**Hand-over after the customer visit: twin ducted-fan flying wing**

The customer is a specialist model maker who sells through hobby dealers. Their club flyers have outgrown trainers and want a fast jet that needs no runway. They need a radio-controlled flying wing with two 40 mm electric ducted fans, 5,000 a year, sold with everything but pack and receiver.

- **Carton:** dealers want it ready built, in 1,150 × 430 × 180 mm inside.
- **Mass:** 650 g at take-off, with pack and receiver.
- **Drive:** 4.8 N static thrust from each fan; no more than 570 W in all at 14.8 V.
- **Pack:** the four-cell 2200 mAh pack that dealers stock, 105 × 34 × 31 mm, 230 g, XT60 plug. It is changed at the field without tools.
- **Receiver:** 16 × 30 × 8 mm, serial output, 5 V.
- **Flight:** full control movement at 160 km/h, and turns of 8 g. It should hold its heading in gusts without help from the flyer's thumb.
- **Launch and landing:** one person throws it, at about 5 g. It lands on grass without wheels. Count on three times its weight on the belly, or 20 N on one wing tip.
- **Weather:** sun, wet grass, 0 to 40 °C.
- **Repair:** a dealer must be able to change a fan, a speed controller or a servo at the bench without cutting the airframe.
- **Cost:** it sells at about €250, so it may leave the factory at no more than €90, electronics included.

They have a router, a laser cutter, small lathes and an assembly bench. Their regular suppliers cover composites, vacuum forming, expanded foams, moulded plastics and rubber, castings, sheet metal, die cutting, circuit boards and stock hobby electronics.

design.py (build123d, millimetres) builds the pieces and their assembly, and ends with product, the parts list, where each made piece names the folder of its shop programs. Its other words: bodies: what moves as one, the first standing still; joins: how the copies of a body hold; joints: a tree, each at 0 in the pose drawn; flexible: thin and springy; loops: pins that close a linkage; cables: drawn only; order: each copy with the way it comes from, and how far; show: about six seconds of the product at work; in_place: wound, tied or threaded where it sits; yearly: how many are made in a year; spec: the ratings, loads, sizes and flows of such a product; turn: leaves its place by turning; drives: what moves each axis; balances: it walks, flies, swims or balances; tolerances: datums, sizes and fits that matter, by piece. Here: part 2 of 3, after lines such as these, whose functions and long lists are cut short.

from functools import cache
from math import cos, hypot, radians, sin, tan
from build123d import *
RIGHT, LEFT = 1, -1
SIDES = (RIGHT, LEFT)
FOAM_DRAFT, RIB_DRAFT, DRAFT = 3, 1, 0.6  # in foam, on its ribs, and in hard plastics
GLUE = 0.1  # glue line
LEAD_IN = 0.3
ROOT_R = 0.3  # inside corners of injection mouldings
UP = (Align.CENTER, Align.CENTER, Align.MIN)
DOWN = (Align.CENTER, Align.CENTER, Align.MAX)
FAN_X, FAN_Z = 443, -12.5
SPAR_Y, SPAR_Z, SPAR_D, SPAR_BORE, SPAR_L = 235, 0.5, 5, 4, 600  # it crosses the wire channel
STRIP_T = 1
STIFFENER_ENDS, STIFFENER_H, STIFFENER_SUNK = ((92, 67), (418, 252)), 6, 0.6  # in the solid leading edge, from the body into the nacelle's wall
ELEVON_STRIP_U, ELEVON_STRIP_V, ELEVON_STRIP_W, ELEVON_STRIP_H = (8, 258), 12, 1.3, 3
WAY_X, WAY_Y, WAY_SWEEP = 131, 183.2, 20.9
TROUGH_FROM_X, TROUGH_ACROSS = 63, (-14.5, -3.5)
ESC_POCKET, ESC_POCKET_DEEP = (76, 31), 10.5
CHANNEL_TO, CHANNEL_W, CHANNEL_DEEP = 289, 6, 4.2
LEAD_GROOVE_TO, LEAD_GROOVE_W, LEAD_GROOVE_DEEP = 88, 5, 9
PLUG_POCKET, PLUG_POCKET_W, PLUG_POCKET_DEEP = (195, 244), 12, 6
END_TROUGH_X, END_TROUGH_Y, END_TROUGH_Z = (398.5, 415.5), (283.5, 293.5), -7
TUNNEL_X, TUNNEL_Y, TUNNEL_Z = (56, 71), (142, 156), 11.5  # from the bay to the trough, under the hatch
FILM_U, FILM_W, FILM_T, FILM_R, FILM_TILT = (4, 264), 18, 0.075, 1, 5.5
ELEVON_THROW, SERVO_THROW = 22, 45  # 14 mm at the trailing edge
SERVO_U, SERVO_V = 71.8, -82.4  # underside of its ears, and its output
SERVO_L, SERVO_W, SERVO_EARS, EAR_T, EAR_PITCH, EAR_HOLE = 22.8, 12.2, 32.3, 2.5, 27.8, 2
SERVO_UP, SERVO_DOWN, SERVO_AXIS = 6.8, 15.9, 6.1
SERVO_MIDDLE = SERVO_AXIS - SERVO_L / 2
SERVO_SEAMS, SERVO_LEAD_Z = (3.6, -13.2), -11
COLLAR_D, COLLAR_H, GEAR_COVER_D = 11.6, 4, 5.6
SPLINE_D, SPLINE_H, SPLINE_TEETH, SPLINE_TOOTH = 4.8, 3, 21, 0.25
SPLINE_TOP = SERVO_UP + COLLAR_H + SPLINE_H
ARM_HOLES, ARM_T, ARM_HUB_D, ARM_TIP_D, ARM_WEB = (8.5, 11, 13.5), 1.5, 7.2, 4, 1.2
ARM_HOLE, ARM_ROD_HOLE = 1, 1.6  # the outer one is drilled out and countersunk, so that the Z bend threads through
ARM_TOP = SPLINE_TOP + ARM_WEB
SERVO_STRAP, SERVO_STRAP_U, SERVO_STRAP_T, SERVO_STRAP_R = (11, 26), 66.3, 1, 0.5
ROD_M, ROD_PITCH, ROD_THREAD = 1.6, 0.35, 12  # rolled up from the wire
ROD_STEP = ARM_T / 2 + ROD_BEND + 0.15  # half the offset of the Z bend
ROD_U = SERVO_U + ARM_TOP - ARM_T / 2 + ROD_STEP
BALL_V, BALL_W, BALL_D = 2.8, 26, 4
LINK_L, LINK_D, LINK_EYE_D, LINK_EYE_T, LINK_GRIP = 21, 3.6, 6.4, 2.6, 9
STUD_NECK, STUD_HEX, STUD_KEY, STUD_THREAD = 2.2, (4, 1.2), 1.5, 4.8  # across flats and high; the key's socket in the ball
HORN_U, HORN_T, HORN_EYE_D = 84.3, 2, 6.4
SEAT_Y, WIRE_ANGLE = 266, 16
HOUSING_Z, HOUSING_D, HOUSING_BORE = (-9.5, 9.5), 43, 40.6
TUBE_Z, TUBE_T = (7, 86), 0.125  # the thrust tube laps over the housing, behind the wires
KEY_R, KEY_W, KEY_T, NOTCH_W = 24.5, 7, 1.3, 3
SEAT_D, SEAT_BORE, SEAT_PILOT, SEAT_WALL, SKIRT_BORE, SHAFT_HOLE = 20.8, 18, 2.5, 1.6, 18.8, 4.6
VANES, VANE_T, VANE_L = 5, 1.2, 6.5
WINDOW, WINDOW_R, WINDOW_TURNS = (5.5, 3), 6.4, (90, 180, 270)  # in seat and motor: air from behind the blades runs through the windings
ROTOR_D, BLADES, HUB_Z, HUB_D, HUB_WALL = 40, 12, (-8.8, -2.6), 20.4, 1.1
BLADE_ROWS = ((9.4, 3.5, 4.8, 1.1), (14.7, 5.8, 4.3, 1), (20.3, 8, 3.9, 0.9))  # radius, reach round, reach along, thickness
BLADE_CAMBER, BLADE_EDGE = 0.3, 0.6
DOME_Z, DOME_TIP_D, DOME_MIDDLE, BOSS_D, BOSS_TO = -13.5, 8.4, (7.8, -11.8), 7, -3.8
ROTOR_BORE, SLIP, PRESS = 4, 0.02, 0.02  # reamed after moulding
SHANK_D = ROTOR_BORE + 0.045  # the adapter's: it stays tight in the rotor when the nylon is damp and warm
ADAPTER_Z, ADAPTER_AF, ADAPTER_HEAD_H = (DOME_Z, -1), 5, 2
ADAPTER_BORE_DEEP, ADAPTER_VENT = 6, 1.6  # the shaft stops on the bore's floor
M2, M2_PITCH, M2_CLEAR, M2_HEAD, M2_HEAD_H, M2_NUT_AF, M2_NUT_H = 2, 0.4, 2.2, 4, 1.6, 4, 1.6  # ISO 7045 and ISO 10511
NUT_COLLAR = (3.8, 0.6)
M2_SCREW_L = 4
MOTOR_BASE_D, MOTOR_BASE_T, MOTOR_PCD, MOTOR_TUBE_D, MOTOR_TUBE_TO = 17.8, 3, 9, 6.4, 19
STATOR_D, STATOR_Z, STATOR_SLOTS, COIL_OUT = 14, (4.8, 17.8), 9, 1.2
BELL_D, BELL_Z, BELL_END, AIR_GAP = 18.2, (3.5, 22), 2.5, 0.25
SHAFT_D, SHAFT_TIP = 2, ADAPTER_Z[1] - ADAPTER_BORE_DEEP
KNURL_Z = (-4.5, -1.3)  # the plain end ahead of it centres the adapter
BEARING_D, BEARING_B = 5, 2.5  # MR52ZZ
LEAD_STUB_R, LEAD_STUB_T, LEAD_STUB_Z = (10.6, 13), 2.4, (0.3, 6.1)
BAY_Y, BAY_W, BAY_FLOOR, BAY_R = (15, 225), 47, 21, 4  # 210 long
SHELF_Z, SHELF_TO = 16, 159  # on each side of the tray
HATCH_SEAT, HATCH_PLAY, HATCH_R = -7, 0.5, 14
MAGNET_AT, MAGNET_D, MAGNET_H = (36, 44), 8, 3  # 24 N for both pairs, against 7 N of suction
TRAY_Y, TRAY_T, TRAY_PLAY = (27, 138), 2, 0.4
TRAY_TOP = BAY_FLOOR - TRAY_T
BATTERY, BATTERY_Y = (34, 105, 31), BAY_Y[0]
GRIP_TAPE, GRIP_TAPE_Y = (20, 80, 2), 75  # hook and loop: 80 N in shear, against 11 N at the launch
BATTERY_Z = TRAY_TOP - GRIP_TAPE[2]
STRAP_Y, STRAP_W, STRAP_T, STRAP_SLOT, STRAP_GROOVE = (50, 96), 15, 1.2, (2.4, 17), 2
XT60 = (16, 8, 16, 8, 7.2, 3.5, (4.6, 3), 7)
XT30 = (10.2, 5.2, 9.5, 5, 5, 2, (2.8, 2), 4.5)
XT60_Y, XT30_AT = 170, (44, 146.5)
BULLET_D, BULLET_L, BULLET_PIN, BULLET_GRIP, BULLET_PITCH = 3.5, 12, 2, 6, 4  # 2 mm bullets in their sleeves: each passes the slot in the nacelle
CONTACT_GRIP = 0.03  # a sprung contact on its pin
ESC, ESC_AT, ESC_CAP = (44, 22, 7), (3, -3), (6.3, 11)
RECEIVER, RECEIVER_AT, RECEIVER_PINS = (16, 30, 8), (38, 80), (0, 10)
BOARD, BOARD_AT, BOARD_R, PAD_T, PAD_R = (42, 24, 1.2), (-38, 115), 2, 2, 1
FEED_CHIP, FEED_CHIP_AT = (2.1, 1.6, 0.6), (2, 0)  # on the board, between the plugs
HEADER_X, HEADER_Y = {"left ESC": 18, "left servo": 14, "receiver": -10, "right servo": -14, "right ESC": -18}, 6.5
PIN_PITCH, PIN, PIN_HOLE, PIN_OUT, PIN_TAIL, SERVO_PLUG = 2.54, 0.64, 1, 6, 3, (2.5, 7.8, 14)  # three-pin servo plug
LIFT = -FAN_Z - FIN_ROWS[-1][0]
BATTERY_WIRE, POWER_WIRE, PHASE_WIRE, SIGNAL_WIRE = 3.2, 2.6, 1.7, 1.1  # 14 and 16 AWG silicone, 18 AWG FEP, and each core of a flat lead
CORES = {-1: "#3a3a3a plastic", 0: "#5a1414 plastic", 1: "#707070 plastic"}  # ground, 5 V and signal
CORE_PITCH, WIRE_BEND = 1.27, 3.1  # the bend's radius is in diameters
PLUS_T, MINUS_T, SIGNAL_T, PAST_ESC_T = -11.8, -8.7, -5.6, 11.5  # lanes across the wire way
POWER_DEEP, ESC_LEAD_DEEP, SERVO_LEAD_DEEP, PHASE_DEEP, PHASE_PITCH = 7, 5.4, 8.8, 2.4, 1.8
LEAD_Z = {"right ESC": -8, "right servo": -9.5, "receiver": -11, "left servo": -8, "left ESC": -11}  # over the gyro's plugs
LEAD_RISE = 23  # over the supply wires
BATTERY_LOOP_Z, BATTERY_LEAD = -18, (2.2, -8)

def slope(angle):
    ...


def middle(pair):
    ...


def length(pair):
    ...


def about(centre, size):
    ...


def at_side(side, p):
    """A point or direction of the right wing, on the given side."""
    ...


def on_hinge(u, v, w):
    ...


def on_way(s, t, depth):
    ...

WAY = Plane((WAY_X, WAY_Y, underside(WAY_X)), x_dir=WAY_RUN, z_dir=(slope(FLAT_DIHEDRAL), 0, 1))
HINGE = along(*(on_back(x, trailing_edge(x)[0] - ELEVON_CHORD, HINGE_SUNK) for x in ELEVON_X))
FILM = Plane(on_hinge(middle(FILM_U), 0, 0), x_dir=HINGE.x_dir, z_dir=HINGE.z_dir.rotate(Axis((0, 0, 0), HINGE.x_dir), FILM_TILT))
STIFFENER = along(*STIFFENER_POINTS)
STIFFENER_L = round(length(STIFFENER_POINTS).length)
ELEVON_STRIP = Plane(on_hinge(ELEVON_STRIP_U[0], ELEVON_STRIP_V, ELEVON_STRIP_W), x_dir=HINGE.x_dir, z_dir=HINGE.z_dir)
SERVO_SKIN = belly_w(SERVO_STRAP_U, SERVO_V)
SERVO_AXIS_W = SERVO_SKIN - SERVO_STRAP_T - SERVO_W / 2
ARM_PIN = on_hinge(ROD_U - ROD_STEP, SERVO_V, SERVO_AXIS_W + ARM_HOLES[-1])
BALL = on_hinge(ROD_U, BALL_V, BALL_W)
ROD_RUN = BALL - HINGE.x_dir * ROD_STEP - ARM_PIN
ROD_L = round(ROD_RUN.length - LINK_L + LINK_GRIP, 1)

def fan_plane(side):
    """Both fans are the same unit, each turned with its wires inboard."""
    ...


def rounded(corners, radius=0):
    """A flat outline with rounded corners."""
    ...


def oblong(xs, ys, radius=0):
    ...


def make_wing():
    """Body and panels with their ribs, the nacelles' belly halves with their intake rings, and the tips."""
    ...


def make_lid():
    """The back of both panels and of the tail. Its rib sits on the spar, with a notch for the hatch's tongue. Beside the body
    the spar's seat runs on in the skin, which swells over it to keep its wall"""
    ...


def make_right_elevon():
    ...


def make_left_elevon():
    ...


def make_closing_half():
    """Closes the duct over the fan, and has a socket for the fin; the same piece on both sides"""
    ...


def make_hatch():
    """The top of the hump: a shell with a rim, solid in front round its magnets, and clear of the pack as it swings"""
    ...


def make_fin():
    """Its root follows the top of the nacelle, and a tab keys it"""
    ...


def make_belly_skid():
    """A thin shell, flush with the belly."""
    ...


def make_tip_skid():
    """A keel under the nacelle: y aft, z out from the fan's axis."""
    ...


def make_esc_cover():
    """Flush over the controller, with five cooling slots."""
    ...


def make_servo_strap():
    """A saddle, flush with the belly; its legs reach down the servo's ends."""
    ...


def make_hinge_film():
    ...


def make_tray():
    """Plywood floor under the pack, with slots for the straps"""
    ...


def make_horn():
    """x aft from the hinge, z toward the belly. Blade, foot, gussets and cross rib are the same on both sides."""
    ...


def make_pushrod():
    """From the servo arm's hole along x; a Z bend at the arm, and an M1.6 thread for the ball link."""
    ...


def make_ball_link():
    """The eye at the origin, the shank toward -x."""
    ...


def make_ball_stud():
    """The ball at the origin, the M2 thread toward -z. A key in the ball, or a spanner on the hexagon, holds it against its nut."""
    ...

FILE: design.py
def make_servo_case():
    """The underside of the ears on z = 0, the output along z, the lead toward +x."""
    with BuildPart() as case:
        with BuildSketch(Plane.XY.offset(-SERVO_DOWN)):
            with Locations((SERVO_MIDDLE, 0)):
                RectangleRounded(SERVO_L, SERVO_W, 0.6)
        extrude(amount=SERVO_UP + SERVO_DOWN)
        for z in SERVO_SEAMS:  # between lid, middle and floor
            with BuildSketch(Plane.XY.offset(z)):
                with Locations((SERVO_MIDDLE, 0)):
                    Rectangle(SERVO_L + 1, SERVO_W + 1)
                    Rectangle(SERVO_L - 0.5, SERVO_W - 0.5, mode=Mode.SUBTRACT)
            extrude(amount=0.25, mode=Mode.SUBTRACT)
        with BuildSketch():
            with Locations((SERVO_MIDDLE, 0)):
                RectangleRounded(SERVO_EARS, SERVO_W, 1)
                with GridLocations(EAR_PITCH, 1, 2, 1):
                    Circle(EAR_HOLE / 2, mode=Mode.SUBTRACT)
        extrude(amount=EAR_T)
        with BuildSketch(Plane.XY.offset(SERVO_UP)):
            Circle(COLLAR_D / 2)
            with Locations((-COLLAR_D / 2 - 0.8, 0)):
                Circle(GEAR_COVER_D / 2)
        extrude(amount=COLLAR_H)
        with Locations((0, 0, SERVO_UP + COLLAR_H)):
            Cylinder(SPLINE_D / 2 + 0.05, COLLAR_H, align=DOWN, mode=Mode.SUBTRACT)
    return case.part


def spline_outline(play=0):
    tip, root = SPLINE_D / 2 + play, SPLINE_D / 2 - SPLINE_TOOTH + play
    turns = [(root if k % 2 else tip, radians(180 * k / SPLINE_TEETH)) for k in range(2 * SPLINE_TEETH)]
    return rounded([(r * cos(turn), r * sin(turn)) for r, turn in turns])


def make_servo_output():
    with BuildPart() as output:
        with Locations((0, 0, SERVO_UP + COLLAR_H)):
            Cylinder(SPLINE_D / 2, COLLAR_H - 0.05, align=DOWN)
        with BuildSketch(Plane.XY.offset(SERVO_UP + COLLAR_H)):
            add(spline_outline())
        extrude(amount=SPLINE_H)
        with Locations((0, 0, SPLINE_TOP)):
            Hole(M2 / 2, SPLINE_H + 1)
    return output.part


def make_servo_arm():
    """Along +x, with the spline's socket in its hub."""
    low = SERVO_UP + COLLAR_H + 0.5
    with BuildPart() as arm:
        with BuildSketch(Plane.XY.offset(ARM_TOP)):
            Polygon((0, -ARM_HUB_D / 2 + 0.6), (ARM_HOLES[-1], -ARM_TIP_D / 2), (ARM_HOLES[-1], ARM_TIP_D / 2), (0, ARM_HUB_D / 2 - 0.6), align=None)
            with Locations((ARM_HOLES[-1], 0)):
                Circle(ARM_TIP_D / 2)
            with Locations(*[(r, 0) for r in ARM_HOLES[:-1]]):
                Circle(ARM_HOLE / 2, mode=Mode.SUBTRACT)
            with Locations((ARM_HOLES[-1], 0)):
                Circle(ARM_ROD_HOLE / 2, mode=Mode.SUBTRACT)
        extrude(amount=-ARM_T)
        chamfer([edge for edge in arm.edges().filter_by(GeomType.CIRCLE) if abs(edge.radius - ARM_ROD_HOLE / 2) < SLIP], LEAD_IN)
        with Locations((0, 0, low)):
            Cylinder(ARM_HUB_D / 2, ARM_TOP - low, align=UP)
        with BuildSketch(Plane.XY.offset(low)):
            add(spline_outline(0.02))
        extrude(amount=SPLINE_TOP - low, mode=Mode.SUBTRACT)
        with Locations((0, 0, ARM_TOP)):
            Hole(M2_CLEAR / 2)
    return arm.part


# ---------------------------------------------------------------- fan unit

def motor_holes():
    return [(MOTOR_PCD / 2 * cos(radians(turn)), MOTOR_PCD / 2 * sin(radians(turn))) for turn in (45, 135, 225, 315)]


def cooling_windows():
    with BuildSketch() as windows:
        for turn in WINDOW_TURNS:
            with PolarLocations(WINDOW_R, 1, turn):
                SlotOverall(*WINDOW, rotation=90)
    return windows.sketch


def drafted_ring(outside, inside, ends):
    """The half section of a tube whose wall thins both ways from z = 0."""
    front, rear = (abs(z) * slope(DRAFT) for z in ends)
    return rounded([(inside / 2 + front, ends[0]), (outside / 2 - front, ends[0]), (outside / 2, 0), (outside / 2 - rear, ends[1]), (inside / 2 + rear, ends[1]), (inside / 2, 0)])


def make_fan_housing():
    """Duct, five vanes and the motor's seat with its cooling windows; a key and the wires' notch at +x"""
    with BuildPart() as housing:
        with BuildSketch(Plane.XZ) as section:
            add(drafted_ring(SEAT_D, SEAT_BORE, (-SEAT_WALL, VANE_L)))
            Polygon((0, SEAT_PILOT), (SKIRT_BORE / 2, SEAT_PILOT), (SKIRT_BORE / 2 + GLUE / 2, VANE_L), (0, VANE_L), align=None, mode=Mode.SUBTRACT)
            add(oblong((SHAFT_HOLE / 2, SEAT_BORE / 2 + 0.5), (-SEAT_WALL, 0)))
            fillet(section.vertices().sort_by_distance((SEAT_BORE / 2, 0))[0], ROOT_R)
            add(drafted_ring(HOUSING_D, HOUSING_BORE, HOUSING_Z))
        revolve(axis=Axis.Z)
        chamfer(housing.faces().sort_by(Axis.Z)[0].inner_wires()[0].edges(), LEAD_IN)
        span = ((SEAT_D - 1) / 2, (HOUSING_BORE + 1) / 2)
        with BuildSketch():
            with PolarLocations(middle(span), VANES, 180 / VANES):
                Rectangle(length(span), VANE_T)
        extrude(amount=VANE_L, taper=1)
        with BuildSketch():
            add(oblong((span[1], KEY_R), about(0, KEY_W)))
        extrude(amount=-KEY_T)
        with BuildSketch(Plane.XY.offset(GLUE)):
            add(oblong((SEAT_BORE / 2 - 1, KEY_R), about(0, NOTCH_W)))
        extrude(amount=HOUSING_Z[1], taper=-1, mode=Mode.SUBTRACT)
        with Locations(*motor_holes()):
            Cylinder(M2_CLEAR / 2, 3 * SEAT_WALL, mode=Mode.SUBTRACT)
        extrude(cooling_windows(), -SEAT_WALL, mode=Mode.SUBTRACT)
    return housing.part


def make_thrust_tube():
    """Rolled film: the duct from the housing to the nozzle"""
    with BuildPart() as tube:
        with BuildSketch(Plane.XY.offset(TUBE_Z[0])):
            Circle(HOUSING_D / 2 + TUBE_T)
            Circle(HOUSING_D / 2, mode=Mode.SUBTRACT)
        extrude(amount=length(TUBE_Z))
    return tube.part


def blade_line(radius, across, axial):
    """Leading edge, middle and trailing edge of a blade's section, and the way square to its chord."""
    chord = Vector(0, across, axial)
    centre, square = Vector(radius, 0, middle(HUB_Z)), Vector(0, axial, -across).normalized()
    return [centre - chord / 2, centre + square * BLADE_CAMBER, centre + chord / 2], square


def blade():
    sections = []
    for radius, across, axial, thick in BLADE_ROWS:
        line, square = blade_line(radius, across, axial)
        suction, pressure = ([p + square * way * t / 2 for p, t in zip(line, (BLADE_EDGE, thick, BLADE_EDGE))] for way in (1, -1))
        ends = [Edge.make_line(a, b) for a, b in ((suction[2], pressure[2]), (pressure[0], suction[0]))]
        sections.append(Wire([Edge.make_three_point_arc(*suction), ends[0], Edge.make_three_point_arc(*pressure[::-1]), ends[1]]))
    return Solid.make_loft(sections)


@cache
def make_rotor():
    """Twelve twisted blades that don't overlap, so that a plain mould opens, on a hub with its spinner. The hub reaches
    over the motor's screws, so that it runs close to the front bearing. It turns anticlockwise, seen from the front"""
    front, rear = HUB_Z
    rim, boss, lean = HUB_D / 2, BOSS_D / 2, length(HUB_Z) * slope(1)
    inside_middle, crotch = (DOME_MIDDLE[0] - HUB_WALL / 2, DOME_MIDDLE[1] + HUB_WALL), (boss + 2 * lean, DOME_Z + HUB_WALL + LEAD_IN)
    with BuildPart() as rotor:
        with PolarLocations(0, BLADES):
            add(blade())
        Cylinder(ROTOR_D / 2, 4 * -front, rotation=(0, 0, 180 / BLADES), mode=Mode.INTERSECT)
        with BuildSketch(Plane.XZ.rotated((0, 0, 180 / BLADES))) as section:
            with BuildLine():
                ThreePointArc((DOME_TIP_D / 2, DOME_Z), DOME_MIDDLE, (rim - lean, front))
                Polyline((rim - lean, front), (rim, rear), (rim - HUB_WALL, rear), (rim - HUB_WALL - lean, front + LEAD_IN))
                ThreePointArc((rim - HUB_WALL - lean, front + LEAD_IN), inside_middle, crotch)
                Polyline(crotch, (boss, BOSS_TO), (ROTOR_BORE / 2, BOSS_TO), (ROTOR_BORE / 2, DOME_Z), (DOME_TIP_D / 2, DOME_Z))
            make_face()
            fillet(section.vertices().sort_by_distance(crotch)[0], 2 * ROOT_R)
        revolve(axis=Axis.Z)
        with BuildSketch(Plane.XY.offset(DOME_Z + ADAPTER_HEAD_H)):
            RegularPolygon((ADAPTER_AF + GLUE / 2) / 2, 6, major_radius=False)
        extrude(amount=-ADAPTER_HEAD_H, taper=-1, mode=Mode.SUBTRACT)
        chamfer(rotor.edges().filter_by(GeomType.CIRCLE).sort_by_distance((0, 0, DOME_Z + ADAPTER_HEAD_H))[0], LEAD_IN)
    return rotor.part


def make_adapter():
    """Turned from hexagon bar. Its shank is pressed into the rotor and its bore onto the shaft's knurl;
    its head keys the rotor and takes the thrust, and the shank's grip takes the drag in a glide"""
    front, rear = ADAPTER_Z
    with BuildPart() as adapter:
        with BuildSketch(Plane.XY.offset(front)):
            RegularPolygon(ADAPTER_AF / 2, 6, major_radius=False)
        extrude(amount=ADAPTER_HEAD_H)
        with Locations((0, 0, rear)):
            Cylinder(SHANK_D / 2, rear - front - ADAPTER_HEAD_H, align=DOWN)
        chamfer(adapter.edges().group_by(Axis.Z)[-1], LEAD_IN)
        with Locations((0, 0, rear)):
            CounterSinkHole(SHAFT_D / 2, SHAFT_D / 2 + LEAD_IN, ADAPTER_BORE_DEEP, 90)
            Hole(ADAPTER_VENT / 2)
    return adapter.part


def make_motor_base():
    """Mounting face with its cooling windows, bearing tube and the sleeved ends of the three leads."""
    with BuildPart() as base:
        Cylinder(MOTOR_BASE_D / 2, MOTOR_BASE_T, align=UP)
        chamfer(base.edges().group_by(Axis.Z)[0], LEAD_IN)
        Cylinder(MOTOR_TUBE_D / 2, MOTOR_TUBE_TO, align=UP)
        with BuildSketch(Plane.XZ):
            add(oblong((MOTOR_BASE_D / 2 - 1, LEAD_STUB_R[1]), (LEAD_STUB_Z[0], SEAT_PILOT)))
            add(oblong(LEAD_STUB_R, LEAD_STUB_Z))
        extrude(amount=LEAD_STUB_T / 2, both=True)
        with Locations(*motor_holes()):
            Cylinder(M2 / 2, MOTOR_BASE_T, align=UP, mode=Mode.SUBTRACT)
        extrude(cooling_windows(), MOTOR_BASE_T, mode=Mode.SUBTRACT)
        with Locations((0, 0, 0), (0, 0, MOTOR_TUBE_TO - BEARING_B)):
            Cylinder(BEARING_D / 2, BEARING_B, align=UP, mode=Mode.SUBTRACT)
        Cylinder(BEARING_D / 2 - 0.5, MOTOR_TUBE_TO, align=UP, mode=Mode.SUBTRACT)
    return base.part


def make_motor_windings():
    with BuildPart() as stator:
        with Locations((0, 0, middle(STATOR_Z))):
            Cylinder(STATOR_D / 2, length(STATOR_Z))
            Cylinder(STATOR_D / 2 - 1, length(STATOR_Z) + 2 * COIL_OUT)
            Cylinder(MOTOR_TUBE_D / 2, MOTOR_TUBE_TO, mode=Mode.SUBTRACT)
            with PolarLocations(STATOR_D / 2 - 1, STATOR_SLOTS):
                Box(4, 0.6, MOTOR_TUBE_TO, mode=Mode.SUBTRACT)
    return stator.part


def make_motor_bell():
    """The can with its magnets, and the shaft, which runs forward through the base to a straight knurl."""
    front, rear = BELL_Z
    with BuildPart() as bell:
        with Locations((0, 0, front)):
            Cylinder(BELL_D / 2, rear - front, align=UP)
        chamfer(bell.edges().group_by(Axis.Z)[-1], 1.5)
        with Locations((0, 0, front)):
            Cylinder(STATOR_D / 2 + AIR_GAP, rear - front - BELL_END, align=UP, mode=Mode.SUBTRACT)
        with Locations((0, 0, rear)):
            with PolarLocations(STATOR_D / 2 - 2, 6):
                Cylinder(1.5, BELL_END, align=DOWN, mode=Mode.SUBTRACT)  # cooling holes
            Cylinder(SHAFT_D / 2, rear - SHAFT_TIP, align=DOWN)
            Cylinder(SHAFT_D / 2 + 0.4, rear - MOTOR_TUBE_TO - 0.03, align=DOWN)  # shoulder at the rear bearing
        chamfer(bell.edges().group_by(Axis.Z)[0], 0.1)
        with Locations((0, 0, -0.03)):
            Cylinder(SHAFT_D / 2 + 0.5, 0.5, align=DOWN)  # circlip at the front bearing
        with Locations((0, 0, middle(KNURL_Z))):
            Cylinder((SHAFT_D + PRESS) / 2, length(KNURL_Z))  # the knurl, plain at its mean diameter
    return bell.part


def make_motor_bearing():
    with BuildPart() as bearing:
        Cylinder(BEARING_D / 2, BEARING_B, align=UP)
        Cylinder(SHAFT_D / 2 + 0.02, BEARING_B, align=UP, mode=Mode.SUBTRACT)
    return bearing.part


# ---------------------------------------------------------------- electrics and standard parts

def make_board():
    """Gyro and mixer"""
    with BuildPart() as board:
        with BuildSketch():
            RectangleRounded(*BOARD[:2], BOARD_R)
            with Locations(*[(x, HEADER_Y) for x in HEADER_X.values()]):
                with GridLocations(1, PIN_PITCH, 1, 3):
                    Circle(PIN_HOLE / 2, mode=Mode.SUBTRACT)
        extrude(amount=BOARD[2])
    return board.part


def pad_corners():
    stem, bar = min(abs(x) for x in HEADER_X.values()) - PIN_PITCH, HEADER_Y - 2 * PIN_PITCH
    x, y = BOARD[0] / 2 - 1, BOARD[1] / 2 - 1
    right = [(x, -y), (x, bar), (stem, bar), (stem, y)]
    return [*right, *[(-x, y) for x, y in right[::-1]]]


def make_board_pad():
    """Foam tape under the gyro; it leaves the headers' pins free"""
    with BuildPart() as pad:
        extrude(rounded(pad_corners(), PAD_R), PAD_T)
    return pad.part


def make_header():
    with BuildPart() as header:
        Box(PIN_PITCH, 3 * PIN_PITCH, PIN_PITCH, align=UP)
        with Locations((0, 0, -PIN_TAIL)):
            with GridLocations(1, PIN_PITCH, 1, 3):
                Box(PIN, PIN, PIN_TAIL + PIN_PITCH + PIN_OUT, align=UP)
    return header.part


def make_feed_chip():
    """Dual ideal diode: the board draws its 5 V from either controller"""
    with BuildPart() as chip:
        Box(*FEED_CHIP, align=UP)
    return chip.part


def make_servo_plug():
    with BuildPart() as plug:
        Box(*SERVO_PLUG, align=UP)
        chamfer(plug.edges().filter_by(Axis.Z).group_by(Axis.X)[-1], 0.6)  # keyed
        with GridLocations(1, PIN_PITCH, 1, 3):
            Box(PIN - CONTACT_GRIP, PIN - CONTACT_GRIP, PIN_OUT + 1, align=UP, mode=Mode.SUBTRACT)
    return plug.part


def make_receiver():
    with BuildPart() as receiver:
        Box(*RECEIVER, align=UP)
        fillet(receiver.edges().filter_by(Axis.Z), 1.5)
        with Locations((-RECEIVER_PINS[0], RECEIVER_PINS[1], RECEIVER[2])):
            with GridLocations(1, PIN_PITCH, 1, 3):
                Box(PIN, PIN, PIN_OUT, align=UP)
        with Locations((0, -RECEIVER[1] / 2 + 3, RECEIVER[2])):
            Cylinder(0.6, 24, align=UP)  # aerial
    return receiver.part


def make_esc():
    """A board in shrink sleeve, with its capacitor at the supply end."""
    with BuildPart() as esc:
        Box(*ESC, align=UP)
        fillet(esc.edges().filter_by(Axis.X), 2)
        with Locations((ESC_CAP[0] / 2 + 1 - ESC[0] / 2, 0, ESC[2] - ESC_CAP[0] / 2 + 1)):
            Cylinder(ESC_CAP[0] / 2, ESC_CAP[1], rotation=(90, 0, 0))
    return esc.part


def make_battery():
    with BuildPart() as battery:
        Box(*BATTERY, align=(Align.CENTER, Align.MIN, Align.MAX))
        fillet(battery.edges(), 2)
    return battery.part


def make_grip_tape():
    """Hook tape on the tray and loop tape on the pack, drawn closed as one strip"""
    with BuildPart() as tape:
        Box(*GRIP_TAPE, align=DOWN)
    return tape.part


def make_battery_strap():
    """Round the battery and under the tray, with its closure on top."""
    high = BATTERY[2] + GRIP_TAPE[2] + TRAY_T
    with BuildPart() as strap:
        with BuildSketch(Plane.XZ):
            with Locations((0, TRAY_T - high / 2)):
                RectangleRounded(BATTERY[0] + 2 * STRAP_T, high + 2 * STRAP_T, STRAP_T + 0.5)
                RectangleRounded(BATTERY[0], high, 0.5, mode=Mode.SUBTRACT)
            with Locations((0, TRAY_T - high - 1.5 * STRAP_T)):
                Rectangle(BATTERY[0] - 6, STRAP_T)
        extrude(amount=STRAP_W / 2, both=True)
    return strap.part


def xt_outline(size, less=0):
    wide, thick = size[:2]
    with BuildSketch() as outline:
        Rectangle(wide - 2 * less, thick - 2 * less)
        chamfer(outline.vertices().group_by(Axis.X)[-1], thick / 4)  # keyed
    return outline.sketch


def xt_sheath(size):
    """From z = 0 up: the insulating sheath, with the two solder cups sunk in it."""
    *_, pitch, _, (cup_d, cup_l), long = size
    with BuildPart() as sheath:
        extrude(xt_outline(size, 0.2), long)
        with Locations((0, 0, cup_l)):
            with GridLocations(pitch, 1, 2, 1):
                Cylinder(cup_d / 2, long, align=UP, mode=Mode.SUBTRACT)
    return sheath.part


def xt_cups(size):
    """Where the leads of a mated pair end, along its axis."""
    _, _, long, grip, _, _, (_, cup_l), _ = size
    return -cup_l, 2 * long - grip + cup_l


def xt_plug(size):
    """The half with the shroud and pins, from z = 0; its sheath lies below."""
    _, _, long, grip, pitch, pin, *_ = size
    with BuildPart() as plug:
        extrude(xt_outline(size), long)
        extrude(Plane.XY.offset(long - grip) * xt_outline(size, 0.7), grip, mode=Mode.SUBTRACT)
        with GridLocations(pitch, 1, 2, 1):
            Cylinder(pin / 2, long - 1, align=UP)
        add(xt_sheath(size).mirror(Plane.XY))
    return plug.part


def xt_socket(size):
    """The live half, which goes into the shroud, where it sits when mated."""
    _, _, long, grip, pitch, pin, *_ = size
    with BuildPart() as half:
        extrude(Plane.XY.offset(long - grip) * xt_outline(size, 0.75), grip)
        extrude(Plane.XY.offset(long) * xt_outline(size), long - grip)
        with GridLocations(pitch, 1, 2, 1):
            Cylinder((pin - CONTACT_GRIP) / 2, long - 0.5, align=UP, mode=Mode.SUBTRACT)
        with Locations((0, 0, 2 * long - grip)):
            add(xt_sheath(size))
    return half.part


def make_xt60_plug():
    return xt_plug(XT60)


def make_xt60_socket():
    return xt_socket(XT60)


def make_xt30_plug():
    return xt_plug(XT30)


def make_xt30_socket():
    return xt_socket(XT30)


def make_bullet_plug():
    """The sleeve's mouth on z = 0, the sprung pin toward -z."""
    with BuildPart() as plug:
        Cylinder(BULLET_D / 2, BULLET_L - BULLET_GRIP / 2, align=UP)
        Cylinder(BULLET_PIN / 2, BULLET_GRIP, align=DOWN)
        chamfer(plug.edges().group_by(Axis.Z)[0] + plug.edges().group_by(Axis.Z)[-1], 2 * LEAD_IN)
    return plug.part


def make_bullet_socket():
    with BuildPart() as half:
        Cylinder(BULLET_D / 2, BULLET_L, align=DOWN)
        chamfer(half.edges().group_by(Axis.Z)[0], 2 * LEAD_IN)
        Hole((BULLET_PIN - CONTACT_GRIP) / 2, BULLET_GRIP + 1)
    return half.part


def make_spar():
    with BuildPart() as spar:
        Cylinder(SPAR_D / 2, SPAR_L, rotation=(0, 90, 0))
        Cylinder(SPAR_BORE / 2, SPAR_L, rotation=(0, 90, 0), mode=Mode.SUBTRACT)
    return spar.part


def carbon_strip(long, high):
    with BuildPart() as strip:
        Box(long, STRIP_T, high, align=(Align.MIN, Align.CENTER, Align.MIN))
    return strip.part


def make_stiffener():
    return carbon_strip(STIFFENER_L, STIFFENER_H)


def make_elevon_strip():
    return carbon_strip(length(ELEVON_STRIP_U), ELEVON_STRIP_H)


def make_magnet():
    with BuildPart() as magnet:
        Cylinder(MAGNET_D / 2, MAGNET_H, align=UP)
        chamfer(magnet.edges().filter_by(GeomType.CIRCLE), 0.2)
    return magnet.part


def make_m2_screw():
    with BuildPart() as screw:
        Cylinder(M2_HEAD / 2, M2_HEAD_H, align=UP)
        fillet(screw.edges().group_by(Axis.Z)[-1], 0.8)
        Cylinder(M2 / 2, M2_SCREW_L, align=DOWN)
        chamfer(screw.edges().group_by(Axis.Z)[0], 0.24)
        with BuildSketch(Plane.XY.offset(M2_HEAD_H)):
            Rectangle(2, 0.5)
            Rectangle(0.5, 2)
        extrude(amount=-1, mode=Mode.SUBTRACT)
    return screw.part


def make_nut():
    """With a nylon insert in its collar."""
    with BuildPart() as nut:
        with BuildSketch():
            RegularPolygon(M2_NUT_AF / 2, 6, major_radius=False)
        extrude(amount=M2_NUT_H)
        with Locations((0, 0, M2_NUT_H)):
            Cone(NUT_COLLAR[0] / 2, NUT_COLLAR[0] / 2 - LEAD_IN, NUT_COLLAR[1], align=UP)
        Hole(M2 / 2)
    return nut.part


# ---------------------------------------------------------------- places in the assembly

X, Y, Z = Vector(1, 0, 0), Vector(0, 1, 0), Vector(0, 0, 1)
U, V, W = HINGE.x_dir, HINGE.y_dir, HINGE.z_dir
RAISED = Pos(0, 0, LIFT)
ON_EDGE, ABREAST, IN_LINE = Z * CORE_PITCH, X * CORE_PITCH, Y * CORE_PITCH  # from core to core of a flat lead
SERVO_AT = on_hinge(SERVO_U, SERVO_V, SERVO_AXIS_W)
BULLET_S, BULLET_DEEP = middle(PLUG_POCKET) - 2, PLUG_POCKET_DEEP - BULLET_D / 2  # where the halves meet; the outer two nest in the floor's corners
PHASES = (-1, 0, 1)

XT60_Z, XT30_Z = BAY_FLOOR - XT60[0] / 2, SHELF_Z - XT30[1] / 2
BOARD_PLANE = Plane((*BOARD_AT, SHELF_Z - PAD_T), x_dir=-Y, z_dir=-Z)
RECEIVER_PLANE = Plane((*RECEIVER_AT, SHELF_Z), x_dir=-X, z_dir=-Z)
PLUG_AT = {name: BOARD_PLANE.from_local_coords((x, HEADER_Y, BOARD[2] + PIN_PITCH)) for name, x in HEADER_X.items()}
PLUG_AT["at the receiver"] = RECEIVER_PLANE.from_local_coords((-RECEIVER_PINS[0], RECEIVER_PINS[1], RECEIVER[2]))


def place(side, origin, x_dir=X, z_dir=Z):
    """For a piece that is the same on both sides of its own xz plane: its place on the right wing, or the mirror image of it."""
    return RAISED * Location(Plane(at_side(side, origin), x_dir=at_side(side, x_dir), z_dir=at_side(side, z_dir)))


def pair(origin, x_dir, z_dir):
    return [place(side, origin, x_dir, z_dir) for side in SIDES]


def shifted(x, y, z):
    return [RAISED * Pos(side * x, y, z) for side in SIDES]


def in_fans(*spots):
    return [RAISED * Location(fan_plane(side)) * spot for side in SIDES for spot in spots or [Pos()]]


def in_phases():
    return [place(side, on_way(BULLET_S, k * BULLET_PITCH, BULLET_DEEP), WAY.y_dir, WAY.x_dir) for side in SIDES for k in PHASES]


def point(side, p):
    return [round(v, 4) for v in at_side(side, p) + Z * LIFT]


def way(side, direction):
    return [round(v, 6) for v in at_side(side, direction.normalized())]


def cable(side, d, finish, corners):
    """A wire that runs straight from corner to corner, and rounds each."""
    corners = [Vector(p) for p in corners]
    through = [(corners[0], corners[1] - corners[0])]
    for a, b, c in zip(corners, corners[1:], corners[2:]):
        arrives, leaves = (b - a).normalized(), (c - b).normalized()
        reach = max(WIRE_BEND * d * slope(arrives.get_angle(leaves) / 2), 1.5)
        through += [(b - arrives * reach, arrives), (b + leaves * reach, leaves)]
    through.append((corners[-1], corners[-1] - corners[-2]))
    return {"d": d, "finish": finish, "through": [["airframe", point(side, p), way(side, heading)] for p, heading in through]}


def tunnel_corner(t, depth):
    """Where a lane of the wire way turns into the tunnel."""
    return on_way((middle((TROUGH_FROM_X, TUNNEL_X[1])) - WAY_X - t * WAY.y_dir.X) / WAY.x_dir.X, t, depth)


def harness_wire(side, pole, finish):
    """One arm of the Y, from the XT60 to an XT30."""
    x, z, y = POWER_WIRE / 2, XT60_Z + pole * XT60[4] / 2, XT30_AT[1] - pole * XT30[4] / 2
    cup = XT30_AT[0] - xt_cups(XT30)[1]
    return cable(side, POWER_WIRE, finish, [(x, XT60_Y + xt_cups(XT60)[0], z), (x, y, z), (cup - 6, y, XT30_Z), (cup, y, XT30_Z)])


def power_wire(side, pole, finish):
    """From an XT30 to its controller."""
    t, y, cup = PLUS_T if pole > 0 else MINUS_T, XT30_AT[1] - pole * XT30[4] / 2, XT30_AT[0] - xt_cups(XT30)[0]
    corner = tunnel_corner(t, POWER_DEEP)
    run = [(cup, y, XT30_Z), (cup + 4.5, y, XT30_Z), (TUNNEL_X[0] + 3, corner.Y, corner.Z), corner]
    return cable(side, POWER_WIRE, finish, [*run, on_way(ESC_AT[0] - ESC[0] / 2, t, POWER_DEEP)])


def battery_wire(pole, finish):
    x, z, cup = pole * BATTERY_LEAD[0], XT60_Z + pole * XT60[4] / 2, XT60_Y + xt_cups(XT60)[1]
    turn, pack = cup + 16 + 2 * pole, BATTERY_Y + BATTERY[1]
    return cable(RIGHT, BATTERY_WIRE, finish, [(0, cup, z), (0, turn, z), (x, turn, BATTERY_LOOP_Z), (x, pack + 26, BATTERY_LOOP_Z), (x, pack + 8, BATTERY_LEAD[1]), (x, pack, BATTERY_LEAD[1])])


def flat_lead(corners):
    """Three cores side by side. Each corner comes with the step from core to core there."""
    return [cable(RIGHT, SIGNAL_WIRE, finish, [Vector(p) + step * k for p, step in corners]) for k, finish in CORES.items()]


def onto_plug(name):
    """The last two corners of a lead to the gyro: over its plug, and down into it."""
    top, pins = PLUG_AT[name] - Z * SERVO_PLUG[2], BOARD_PLANE.y_dir * -PIN_PITCH
    return [((top.X, top.Y, LEAD_Z[name]), pins), (top, pins)]


def across_bay(name, y):
    """Flat, behind the pack to the left shelf, and forward to a plug."""
    return [((PLUG_AT[name].X, y, LEAD_Z[name]), ABREAST - IN_LINE), *onto_plug(name)]


def to_gyro(side, start, depth, name, lane):
    """On edge through trough and tunnel. A right lead then crosses the bay; a left one runs forward along its wall, at x = lane."""
    corner, name = tunnel_corner(SIGNAL_T, depth), f"{'right' if side == RIGHT else 'left'} {name}"
    run = [(at_side(side, p), ON_EDGE) for p in (*start, corner)]
    if side == RIGHT:
        rise = [((TUNNEL_X[0], corner.Y, corner.Z), ON_EDGE), ((RECEIVER_AT[0], corner.Y, LEAD_Z[name]), -IN_LINE)]
        return flat_lead([*run, *rise, *across_bay(name, corner.Y)])
    plug = PLUG_AT[name]
    forward = [((lane, corner.Y, corner.Z - (corner.X + lane) * slope(LEAD_RISE)), ON_EDGE), ((lane, plug.Y + 24, LEAD_Z[name] + 1), ON_EDGE), ((plug.X, plug.Y + 8, LEAD_Z[name]), ABREAST)]
    return flat_lead([*run, *forward, *onto_plug(name)])


def esc_lead(side):
    return to_gyro(side, [on_way(ESC_AT[0] - ESC[0] / 2, SIGNAL_T, ESC_LEAD_DEEP)], ESC_LEAD_DEEP, "ESC", -TUNNEL_X[0] - 1)


def servo_lead(side):
    start = SERVO_AT + U * SERVO_LEAD_Z + V * SERVO_AXIS
    corner = start + V * ((LEAD_GROOVE_W / 2 - 1 - WAY.to_local_coords(start).Y) / V.dot(WAY.y_dir))
    front, rear = about(ESC_AT[0], ESC[0] + 8)
    past = [(rear + 7, 0, POWER_DEEP), (rear, PAST_ESC_T, SERVO_LEAD_DEEP), (front, PAST_ESC_T, SERVO_LEAD_DEEP), (front - 12, SIGNAL_T, SERVO_LEAD_DEEP)]
    return to_gyro(side, [start, corner, *(on_way(*p) for p in past)], SERVO_LEAD_DEEP, "servo", -TUNNEL_X[0] + 2)


def receiver_lead():
    top, z, y = PLUG_AT["at the receiver"] - Z * SERVO_PLUG[2], LEAD_Z["receiver"] - 2, TUNNEL_Y[0]
    leaves = [(top, -Y * PIN_PITCH), ((top.X, top.Y, z), -ABREAST - IN_LINE), ((top.X, y, z), -ABREAST - IN_LINE), ((BAY_W / 2, y, LEAD_Z["receiver"]), -IN_LINE)]
    return flat_lead([*leaves, *across_bay("receiver", y)])


def phase_wires(side, k):
    """One phase, k = -1, 0 or 1: from the controller to the connector, and from there to the motor."""
    lane, pole, pad, pads = k * PHASE_PITCH, k * BULLET_PITCH, k * BULLET_PITCH - 1, ESC_AT[0] + ESC[0] / 2
    inner, outer = BULLET_S - BULLET_L, BULLET_S + BULLET_L - BULLET_GRIP / 2
    beside_tube, rear, front = KEY_R + PHASE_PITCH - lane, middle(END_TROUGH_Y) - SEAT_Y + lane, middle(LEAD_STUB_Z) + lane
    radial = [fan_plane(RIGHT).from_local_coords((r, 0, z)) for r, z in ((37, rear), (beside_tube, rear), (beside_tube, front), (LEAD_STUB_R[1], front))]
    first = [(pads, pad, POWER_DEEP - 2), (pads + 3, pad, POWER_DEEP - 2), (pads + 10, lane, PHASE_DEEP), (inner - 10, lane, PHASE_DEEP), (inner - 3, pole, BULLET_DEEP), (inner, pole, BULLET_DEEP)]
    second = [(outer, pole, BULLET_DEEP), (outer + 3, pole, BULLET_DEEP), (outer + 11, lane, PHASE_DEEP), (CHANNEL_TO - 2, lane, PHASE_DEEP)]
    return [cable(side, PHASE_WIRE, "#707070 rubber", corners) for corners in ([on_way(*p) for p in first], [*(on_way(*p) for p in second), *radial])]


def copies(n, *names):
    """Copy 1 is on the right wing, copy 2 on the left."""
    return [f"{name}-{n}" for name in names]


def several(n, name, each):
    return [f"{name}-{(n - 1) * each + k + 1}" for k in range(each)]


def wing_bodies(n, hand):
    return {
        f"{hand} rotor": copies(n, "Motor bell", "Adapter", "Rotor"),
        f"{hand} arm": copies(n, "Servo output", "Servo arm", "Arm screw"),
        f"{hand} rod": copies(n, "Pushrod", "Ball link"),
        f"{hand} surface": [f"{hand.title()} elevon-1", *copies(n, "Elevon strip", "Horn", "Ball stud", "Stud nut")],
    }


def wing_joins(n, hand):
    elevon = f"{hand.title()} elevon-1"
    glued = ("Stiffener", "Tip skid", "Hinge film", "Bay magnet")
    peeled = ("Fan housing", "Thrust tube", "Closing half", "ESC", "ESC plug", "ESC cover", "Servo case", "Servo strap")
    return [
        *[[name, "Wing-1", "glue"] for name in copies(n, *glued)],
        *[[name, "Wing-1", "glue"] for name in copies(n, *peeled)],  # tape or contact glue, which peels off for a repair
        *[[name, elevon, "glue"] for name in copies(n, "Elevon strip", "Horn", "Hinge film")],
        [*copies(n, "Servo strap", "Servo case"), "glue"],
        [*copies(n, "Fin", "Closing half"), "glue"],
        [*copies(n, "Adapter", "Rotor"), "press"],
        [*copies(n, "Motor bell", "Adapter"), "press"],
        [*copies(n, "Thrust tube", "Fan housing"), "glue"],  # a dab also seals the wires' notch
        *[[half, "Wing-1", "glue"] for half in several(n, "Motor socket", 3)[::2]],  # a dab of contact glue; the middle one lies between them on its wires
        *[[*halves, "press"] for halves in zip(several(n, "Motor plug", 3), several(n, "Motor socket", 3))],  # sprung contacts, parted by hand
        [*copies(n, "ESC plug", "Harness socket"), "press"],
        [f"Hatch magnet-{n}", "Hatch-1", "glue"],
        [*copies(n, "Hatch magnet", "Bay magnet"), "magnet"],
        [f"Battery strap-{n}", "Battery-1", "tie"],  # hook and loop, opened by hand
        [f"Battery strap-{n}", "Tray-1", "tie"],
    ]


def wing_joints(side, hand, n):
    axis = way(side, U * side)
    return [
        {"name": f"{hand} fan", "type": "hinge", "on": "airframe", "moves": f"{hand} rotor", "at": point(side, (FAN_X, SEAT_Y, FAN_Z)), "axis": [0, -1, 0]},
        {"name": f"{hand} servo", "type": "hinge", "on": "airframe", "moves": f"{hand} arm", "at": point(side, SERVO_AT + U * SPLINE_TOP), "axis": axis, "range": [-SERVO_THROW, SERVO_THROW]},
        {"name": f"{hand} pushrod", "type": "hinge", "on": f"{hand} arm", "moves": f"{hand} rod", "at": point(side, ARM_PIN), "axis": axis},
        {"name": f"{hand} elevon", "type": "hinge", "on": "airframe", "moves": f"{hand} surface", "at": point(side, FILM.origin), "axis": axis, "range": [-ELEVON_THROW, ELEVON_THROW], "flexes": f"Hinge film-{n}"},
    ]


def wing_order(side, hand, n):
    def put(source, *names, travel=40):
        return {"put": copies(n, *names), "from": way(side, source), "travel": travel}

    def group(name, steps, source):
        return [{"group": f"{hand} {name}", "steps": steps}, {"put": [f"@{hand} {name}"], "from": way(side, source), "travel": 70}]

    fan = [
        {"put": copies(n, "Fan housing")},
        {"put": copies(n, "Motor base", "Motor windings", "Motor bell") + several(n, "Motor bearing", 2), "from": [0, 1, 0], "travel": 40},
        {"put": several(n, "Motor screw", 4), "from": [0, -1, 0], "travel": 40},  # with thread locker
        # The rotor is balanced on its adapter in two planes, to grade G6.3; the press then bears on the adapter's head and on the shaft's rear end
        *group("balanced rotor", [{"put": copies(n, "Rotor")}, put(-Y, "Adapter")], -Y),
        put(Y, "Thrust tube"),
    ]
    linkage = [
        {"put": copies(n, "Pushrod")},
        {"put": copies(n, "Servo arm"), "along": f"Pushrod-{n}"},
        put(-U, "Servo case", "Servo output"),
        put(U, "Arm screw"),
        put(ROD_RUN, "Ball link", "Ball stud"),
        put(-U, "Horn"),
        put(-U, "Stud nut"),
    ]
    return [
        *group("fan unit", fan, -Z),
        put(-Z, "Closing half"),
        put(WAY.z_dir, "ESC"),
        put(-Z, "ESC plug"),  # it comes on the controller's leads, and passes from the trough through the tunnel
        *[{"put": [half], "from": way(side, WAY.z_dir), "travel": 40} for half in several(n, "Motor socket", 3)],
        *[{"put": [half], "path": [list(at_side(side, move)) for move in (WAY.x_dir * (BULLET_GRIP + 1), WAY.z_dir * 40)]} for half in several(n, "Motor plug", 3)],
        *group("stiffened elevon", [{"put": [f"{hand.title()} elevon-1"]}, put(-W, "Elevon strip")], W),
        put(-FILM.z_dir, "Hinge film"),
        *group("linkage", linkage, W),
        put(W, "Servo strap"),
        put(WAY.z_dir, "ESC cover"),
        put(Z, "Tip skid"),
    ]


def thread(d, pitch, start, end, male=False):
    return {"male": male, "d": d, "pitch": pitch, "from": start, "to": end}


if __name__ == "__main__":
    screw, magnet = make_m2_screw(), make_magnet()
    assembly = Compound(children=[
        RAISED * make_wing(),  # Wing-1
        RAISED * Pos(0, SPAR_Y, SPAR_Z) * make_spar(),  # Spar-1
        RAISED * make_lid(),  # Lid-1
        *[at * make_stiffener() for at in pair(STIFFENER.origin, STIFFENER.x_dir, STIFFENER.z_dir)],  # Stiffener
        *[at * make_closing_half() for at in shifted(FAN_X, 0, FAN_Z)],  # Closing half
        *[at * make_fin() for at in shifted(FAN_X, 0, FAN_Z)],  # Fin
        RAISED * make_belly_skid(),  # Belly skid-1
        *[at * make_tip_skid() for at in shifted(FAN_X, 0, FAN_Z)],  # Tip skid
        RAISED * make_hatch(),  # Hatch-1
        *[at * magnet for at in shifted(*MAGNET_AT, HATCH_SEAT)],  # Bay magnet
        *[at * magnet for at in shifted(*MAGNET_AT, HATCH_SEAT - MAGNET_H)],  # Hatch magnet
        RAISED * make_right_elevon(),  # Right elevon-1
        RAISED * make_left_elevon(),  # Left elevon-1
        *[at * make_elevon_strip() for at in pair(ELEVON_STRIP.origin, U, W)],  # Elevon strip
        *[at * make_hinge_film() for at in pair(FILM.offset(-FILM_T / 2).origin, U, FILM.z_dir)],  # Hinge film
        *[at * make_horn() for at in pair(on_hinge(HORN_U, 0, 0), V, W)],  # Horn
        *[at * make_ball_stud() for at in pair(BALL, V, U)],  # Ball stud
        *[at * make_nut() for at in pair(on_hinge(HORN_U - HORN_T / 2, BALL_V, BALL_W), V, -U)],  # Stud nut
        *[at * make_ball_link() for at in pair(BALL, ROD_RUN, U)],  # Ball link
        *[at * make_pushrod() for at in pair(ARM_PIN, ROD_RUN, U)],  # Pushrod
        *[at * make_servo_case() for at in pair(SERVO_AT, V, U)],  # Servo case
        *[at * make_servo_output() for at in pair(SERVO_AT, W, U)],  # Servo output
        *[at * make_servo_arm() for at in pair(SERVO_AT, W, U)],  # Servo arm
        *[at * screw for at in pair(SERVO_AT + U * ARM_TOP, W, U)],  # Arm screw
        *[at * make_servo_strap() for at in pair(on_hinge(SERVO_STRAP_U, SERVO_V + SERVO_MIDDLE, SERVO_SKIN - SERVO_STRAP_T), U, W)],  # Servo strap
        *[at * make_fan_housing() for at in in_fans()],  # Fan housing
        *[at * make_thrust_tube() for at in in_fans()],  # Thrust tube
        *[at * make_motor_base() for at in in_fans()],  # Motor base
        *[at * make_motor_windings() for at in in_fans()],  # Motor windings
        *[at * make_motor_bell() for at in in_fans()],  # Motor bell
        *[at * make_motor_bearing() for at in in_fans(Pos(), Pos(0, 0, MOTOR_TUBE_TO - BEARING_B))],  # Motor bearing
        *[at * screw for at in in_fans(*[Location((x, y, -SEAT_WALL), (180, 0, 0)) for x, y in motor_holes()])],  # Motor screw
        *[at * make_adapter() for at in in_fans()],  # Adapter
        *[at * make_rotor() for at in in_fans()],  # Rotor
        *[at * make_esc() for at in pair(on_way(*ESC_AT, ESC_POCKET_DEEP), WAY.x_dir, WAY.z_dir)],  # ESC
        *[at * make_esc_cover() for at in pair(WAY.origin, WAY.x_dir, WAY.z_dir)],  # ESC cover
        *[at * make_bullet_plug() for at in in_phases()],  # Motor plug
        *[at * make_bullet_socket() for at in in_phases()],  # Motor socket
        RAISED * Pos(0, 0, TRAY_TOP) * make_tray(),  # Tray-1
        RAISED * Pos(0, GRIP_TAPE_Y, TRAY_TOP) * make_grip_tape(),  # Grip tape-1
        RAISED * Pos(0, BATTERY_Y, BATTERY_Z) * make_battery(),  # Battery-1
        *[RAISED * Pos(0, y, TRAY_TOP) * make_battery_strap() for y in STRAP_Y],  # Battery strap
        place(RIGHT, (0, XT60_Y, XT60_Z), -Z, Y) * make_xt60_plug(),  # Harness plug-1
        place(RIGHT, (0, XT60_Y, XT60_Z), -Z, Y) * make_xt60_socket(),  # Battery socket-1
        *[at * make_xt30_plug() for at in pair((*XT30_AT, XT30_Z), Y, -X)],  # ESC plug
        *[at * make_xt30_socket() for at in pair((*XT30_AT, XT30_Z), Y, -X)],  # Harness socket
        RAISED * Location(BOARD_PLANE.offset(-PAD_T)) * make_board_pad(),  # Gyro pad-1
        RAISED * Location(BOARD_PLANE) * make_board(),  # Gyro board-1
        *[RAISED * Location(BOARD_PLANE) * Pos(x, HEADER_Y, BOARD[2]) * make_header() for x in HEADER_X.values()],  # Pin header
        RAISED * Location(BOARD_PLANE) * Pos(*FEED_CHIP_AT, BOARD[2]) * make_feed_chip(),  # Feed chip-1
        RAISED * Location(RECEIVER_PLANE) * make_receiver(),  # Receiver-1
        *[place(RIGHT, at, (BOARD_PLANE if name in HEADER_X else RECEIVER_PLANE).x_dir, -Z) * make_servo_plug() for name, at in PLUG_AT.items()],  # Signal plug
    ])

WINGS = ((RIGHT, "right", 1), (LEFT, "left", 2))
WHITE, RED, BLACK = "#dedede plastic", "#c8201c plastic", "black plastic"
MOTOR = "brushless outrunner motor 1413, 5000 KV, 14.8 V, 20 A, knurled shaft 2"
SERVO = "digital hobby servo, 9 g class, metal gears, 0.18 N m, 5 V 0.8 A, with its arm"
BALL_LINK = "ball link for an M1.6 rod, with a 4 mm ball stud M2"
HEADERS = range(1, len(HEADER_X) + 1)

product = {
    "name": "Twin 40 mm ducted-fan flying wing",
    "yearly": 5000,
    "pieces": {
        # The foam is EPO bead foam of 150 g a litre
        "Wing": {"folder": "wing", "material": "foam", "finish": WHITE},
        "Right elevon": {"folder": "right_elevon", "material": "foam", "finish": WHITE},
        "Left elevon": {"folder": "left_elevon", "material": "foam", "finish": WHITE},
        "Closing half": {"folder": "closing_half", "material": "foam", "finish": WHITE},
        "Lid": {"folder": "lid", "material": "foam", "finish": WHITE},
        "Thrust tube": {"folder": "thrust_tube", "material": "PET", "finish": WHITE, "flexible": True},
        "Hatch": {"folder": "hatch", "material": "foam", "finish": RED},
        "Fin": {"folder": "fin", "material": "foam", "finish": RED},
        "Belly skid": {"folder": "belly_skid", "material": "PA6", "finish": WHITE},
        "Tip skid": {"folder": "tip_skid", "material": "PA6", "finish": WHITE},
        "ESC cover": {"folder": "esc_cover", "material": "ASA", "finish": WHITE},
        "Servo strap": {"folder": "servo_strap", "material": "ASA", "finish": "white plastic"},
        "Hinge film": {"folder": "hinge_film", "material": "PET", "finish": "white plastic", "flexible": True},
        "Tray": {"folder": "tray", "material": "plywood", "finish": "plywood"},
        "Horn": {"folder": "horn", "material": "PA6-GF30", "finish": WHITE},
        "Pushrod": {"folder": "pushrod", "material": "stainless spring steel 301", "finish": "stainless steel", "threads": [thread(ROD_M, ROD_PITCH, [ROD_L, 0, ROD_STEP], [ROD_L - ROD_THREAD, 0, ROD_STEP], True)]},
        "Fan housing": {"folder": "fan_housing", "material": "PA6-GF30", "finish": BLACK},
        "Rotor": {"folder": "rotor", "material": "PA6-GF30", "finish": BLACK},
        "Adapter": {"folder": "adapter", "material": "aluminium 7075-T6", "finish": "aluminium"},
        "Gyro board": {"folder": "gyro_board", "material": "FR4", "finish": "green plastic"},
        "Gyro pad": {"folder": "gyro_pad", "material": "foam", "finish": "dark grey plastic"},
        "Spar": {"bought": f"pultruded carbon tube {SPAR_D} x {SPAR_BORE} x {SPAR_L}", "material": "carbon fibre", "finish": BLACK, "grams": 6.6},
        "Stiffener": {"bought": f"pultruded carbon strip {STIFFENER_H} x {STRIP_T} x {STIFFENER_L}", "material": "carbon fibre", "finish": BLACK, "grams": 3.5},
        "Elevon strip": {"bought": "pultruded carbon strip 3 x 1 x 250", "material": "carbon fibre", "finish": BLACK, "grams": 1.2},
        "Bay magnet": {"bought": "MAGNET 8x3"},
        "Hatch magnet": {"bought": "MAGNET 8x3"},
        "Motor base": {"bought": MOTOR, "material": "aluminium 7075", "finish": "black anodised", "grams": 2.6, "threads": [thread(M2, M2_PITCH, [x, y, 0], [x, y, MOTOR_BASE_T]) for x, y in motor_holes()]},
        "Motor windings": {"bought": MOTOR, "material": "copper on silicon steel", "finish": "copper", "grams": 8.5},
        "Motor bell": {"bought": MOTOR, "material": "steel with magnets", "finish": "steel", "grams": 8},
        "Motor bearing": {"bought": MOTOR, "material": "bearing steel", "finish": "steel", "grams": 0.2},
        "Motor screw": {"bought": "ISO7045 M2x4"},
        "Servo case": {"bought": SERVO, "material": "pa6, glass-filled", "finish": "#8c8c8c plastic", "grams": 11},
        "Servo output": {"bought": SERVO, "material": "brass", "finish": "brass", "grams": 0.7, "threads": [thread(M2, M2_PITCH, [0, 0, SPLINE_TOP], [0, 0, SPLINE_TOP - SPLINE_H - 1])]},
        "Servo arm": {"bought": "nylon servo arm 13.5 mm, 21-tooth spline", "material": "pa6", "finish": WHITE, "grams": 0.2},
        "Arm screw": {"bought": "ISO7045 M2x4"},
        "Ball link": {"bought": BALL_LINK, "material": "pa6", "finish": WHITE, "grams": 0.25, "threads": [thread(ROD_M, ROD_PITCH, [-LINK_L, 0, 0], [ROD_THREAD - LINK_L, 0, 0])]},
        "Ball stud": {"bought": BALL_LINK, "material": "stainless steel", "finish": "stainless steel", "grams": 0.45, "threads": [thread(M2, M2_PITCH, [0, 0, HORN_U + HORN_T / 2 - ROD_U], [0, 0, HORN_U + HORN_T / 2 - ROD_U - STUD_THREAD], True)]},
        "Stud nut": {"bought": "ISO10511 M2"},
        "ESC": {"bought": "brushless speed controller 20 A, 2S to 4S, with 5 V 2 A regulator and low-voltage cut-off", "material": "circuit board in shrink sleeve", "finish": "#6a6a6a plastic", "grams": 14},
        "Motor plug": {"bought": "bullet plug 2 mm in shrink sleeve, 25 A", "material": "gilded brass", "finish": "#707070 plastic", "grams": 0.3},
        "Motor socket": {"bought": "bullet socket 2 mm in shrink sleeve, 25 A", "material": "gilded brass", "finish": "#707070 plastic", "grams": 0.3},
        "Harness plug": {"bought": "XT60H plug with insulating sheath, 60 A", "material": "pa6 and brass", "finish": "yellow plastic", "grams": 3.9},
        "Battery socket": {"bought": "XT60H socket with insulating sheath, 60 A", "material": "pa6 and brass", "finish": "yellow plastic", "grams": 3.9},
        "ESC plug": {"bought": "XT30 plug with insulating sheath, 30 A", "material": "pa6 and brass", "finish": "yellow plastic", "grams": 0.9},
        "Harness socket": {"bought": "XT30 socket with insulating sheath, 30 A", "material": "pa6 and brass", "finish": "yellow plastic", "grams": 0.9},
        "Battery": {"bought": "lithium polymer battery pack 4S, 14.8 V, 2200 mAh, 30C", "material": "lithium polymer cells in shrink sleeve", "finish": "#27408b plastic", "grams": 230},
        "Grip tape": {"bought": "self-adhesive hook-and-loop tape 20 x 80", "material": "fabric", "finish": "black fabric", "grams": 1.2},
        "Battery strap": {"bought": "hook-and-loop strap 15 x 200", "material": "fabric", "finish": "black fabric", "grams": 1.5},
        "Receiver": {"bought": "radio receiver 2.4 GHz, 6 channels on a serial output, 5 V", "material": "circuit board in a case", "finish": BLACK, "grams": 5},
        "Pin header": {"bought": "pin header 1x3, 2.54 mm pitch, straight", "material": "brass in pbt", "finish": BLACK, "grams": 0.18},
        "Feed chip": {"bought": "dual ideal diode 5 V, 2.5 A, 40 milliohm, surface mount", "material": "silicon in epoxy", "finish": BLACK, "grams": 0.01},
        "Signal plug": {"bought": "three-pin servo plug, 2.54 mm pitch, 3 A", "material": "pbt and brass", "finish": BLACK, "grams": 0.3},
    },
    "bodies": {"airframe": ["Wing-1"], **wing_bodies(1, "right"), **wing_bodies(2, "left")},
    "joins": [
        *[join for _, hand, n in WINGS for join in wing_joins(n, hand)],
        *[[name, "Wing-1", "glue"] for name in ("Spar-1", "Lid-1", "Belly skid-1", "Tray-1")],
        ["Spar-1", "Lid-1", "glue"],
        ["Harness plug-1", "Wing-1", "clamp"],
        *[["Grip tape-1", name, "glue"] for name in ("Tray-1", "Battery-1")],  # each half by its adhesive back; hooks and loops part by hand
        *[[*taped, "glue"] for taped in (("Receiver-1", "Wing-1"), ("Gyro pad-1", "Wing-1"), ("Gyro board-1", "Gyro pad-1"))],  # two-sided tape
        *[[f"Pin header-{k}", "Gyro board-1", "solder"] for k in HEADERS],
        ["Feed chip-1", "Gyro board-1", "solder"],
        # Plugs hold by their sprung contacts, and are parted by hand
        ["Battery socket-1", "Harness plug-1", "press"],
        *[[f"Signal plug-{k}", f"Pin header-{k}", "press"] for k in HEADERS],
        [f"Signal plug-{len(PLUG_AT)}", "Receiver-1", "press"],
    ],
    "joints": [joint for wing in WINGS for joint in wing_joints(*wing)],
    "loops": [{"between": [f"{hand} rod", f"{hand} surface"], "type": "ball", "at": point(side, BALL), "axis": way(side, U)} for side, hand, _ in WINGS],
    "drives": [
        # 1.9 mN m an ampere above 1 A idle: 15 A steady, 20 A peak. At full throttle a fan takes 15 A and 0.027 N m, and gives 3.8 N at 63,000 rpm;
        *[{"joint": f"{hand} fan", "by": copies(n, "Motor windings", "Motor bell"), "rated": 0.027, "peak": 0.036, "speed": 378000} for _, hand, n in WINGS],
        *[{"joint": f"{hand} servo", "by": copies(n, "Servo case", "Servo output"), "rated": 0.06, "peak": 0.18, "speed": 600} for _, hand, n in WINGS],
    ],
    # 14.8 V rail: battery (66 A) > XT60 > Y harness, 16 AWG a side > XT30 > each ESC (20 A) > three 18 AWG phases > bullets > motor.
    # 5 V rail: each ESC's regulator (2 A) > its signal lead > feed chip on the gyro board > both servos (0.8 A stalled) and the receiver (0.05 A);
    #   either regulator can carry it all. 3.3 V rail: the board's regulator (0.25 A) > processor and gyro chip.
    # Signals: receiver > serial lead > gyro board > pulses to both ESCs and both servos. The ESCs read the rotors by back EMF,
    #   each servo has its own potentiometer, and nothing has a brake.
    # Stop: the ESCs cut the fans at low throttle and on loss of signal, and end the flight at low voltage; the gyro board cuts both
    #   when the wing swings faster than 150 degrees a second against the thrust it has asked for; pulling the XT60 isolates all.
    "cables": [
        battery_wire(1, "red rubber"),
        battery_wire(-1, "black rubber"),
        *[wire(side, pole, finish) for wire in (harness_wire, power_wire) for side in SIDES for pole, finish in ((1, "#5a1414 rubber"), (-1, "black rubber"))],
        *[wire for side in SIDES for k in PHASES for wire in phase_wires(side, k)],
        *[core for side in SIDES for lead in (esc_lead, servo_lead) for core in lead(side)],
        *receiver_lead(),
    ],
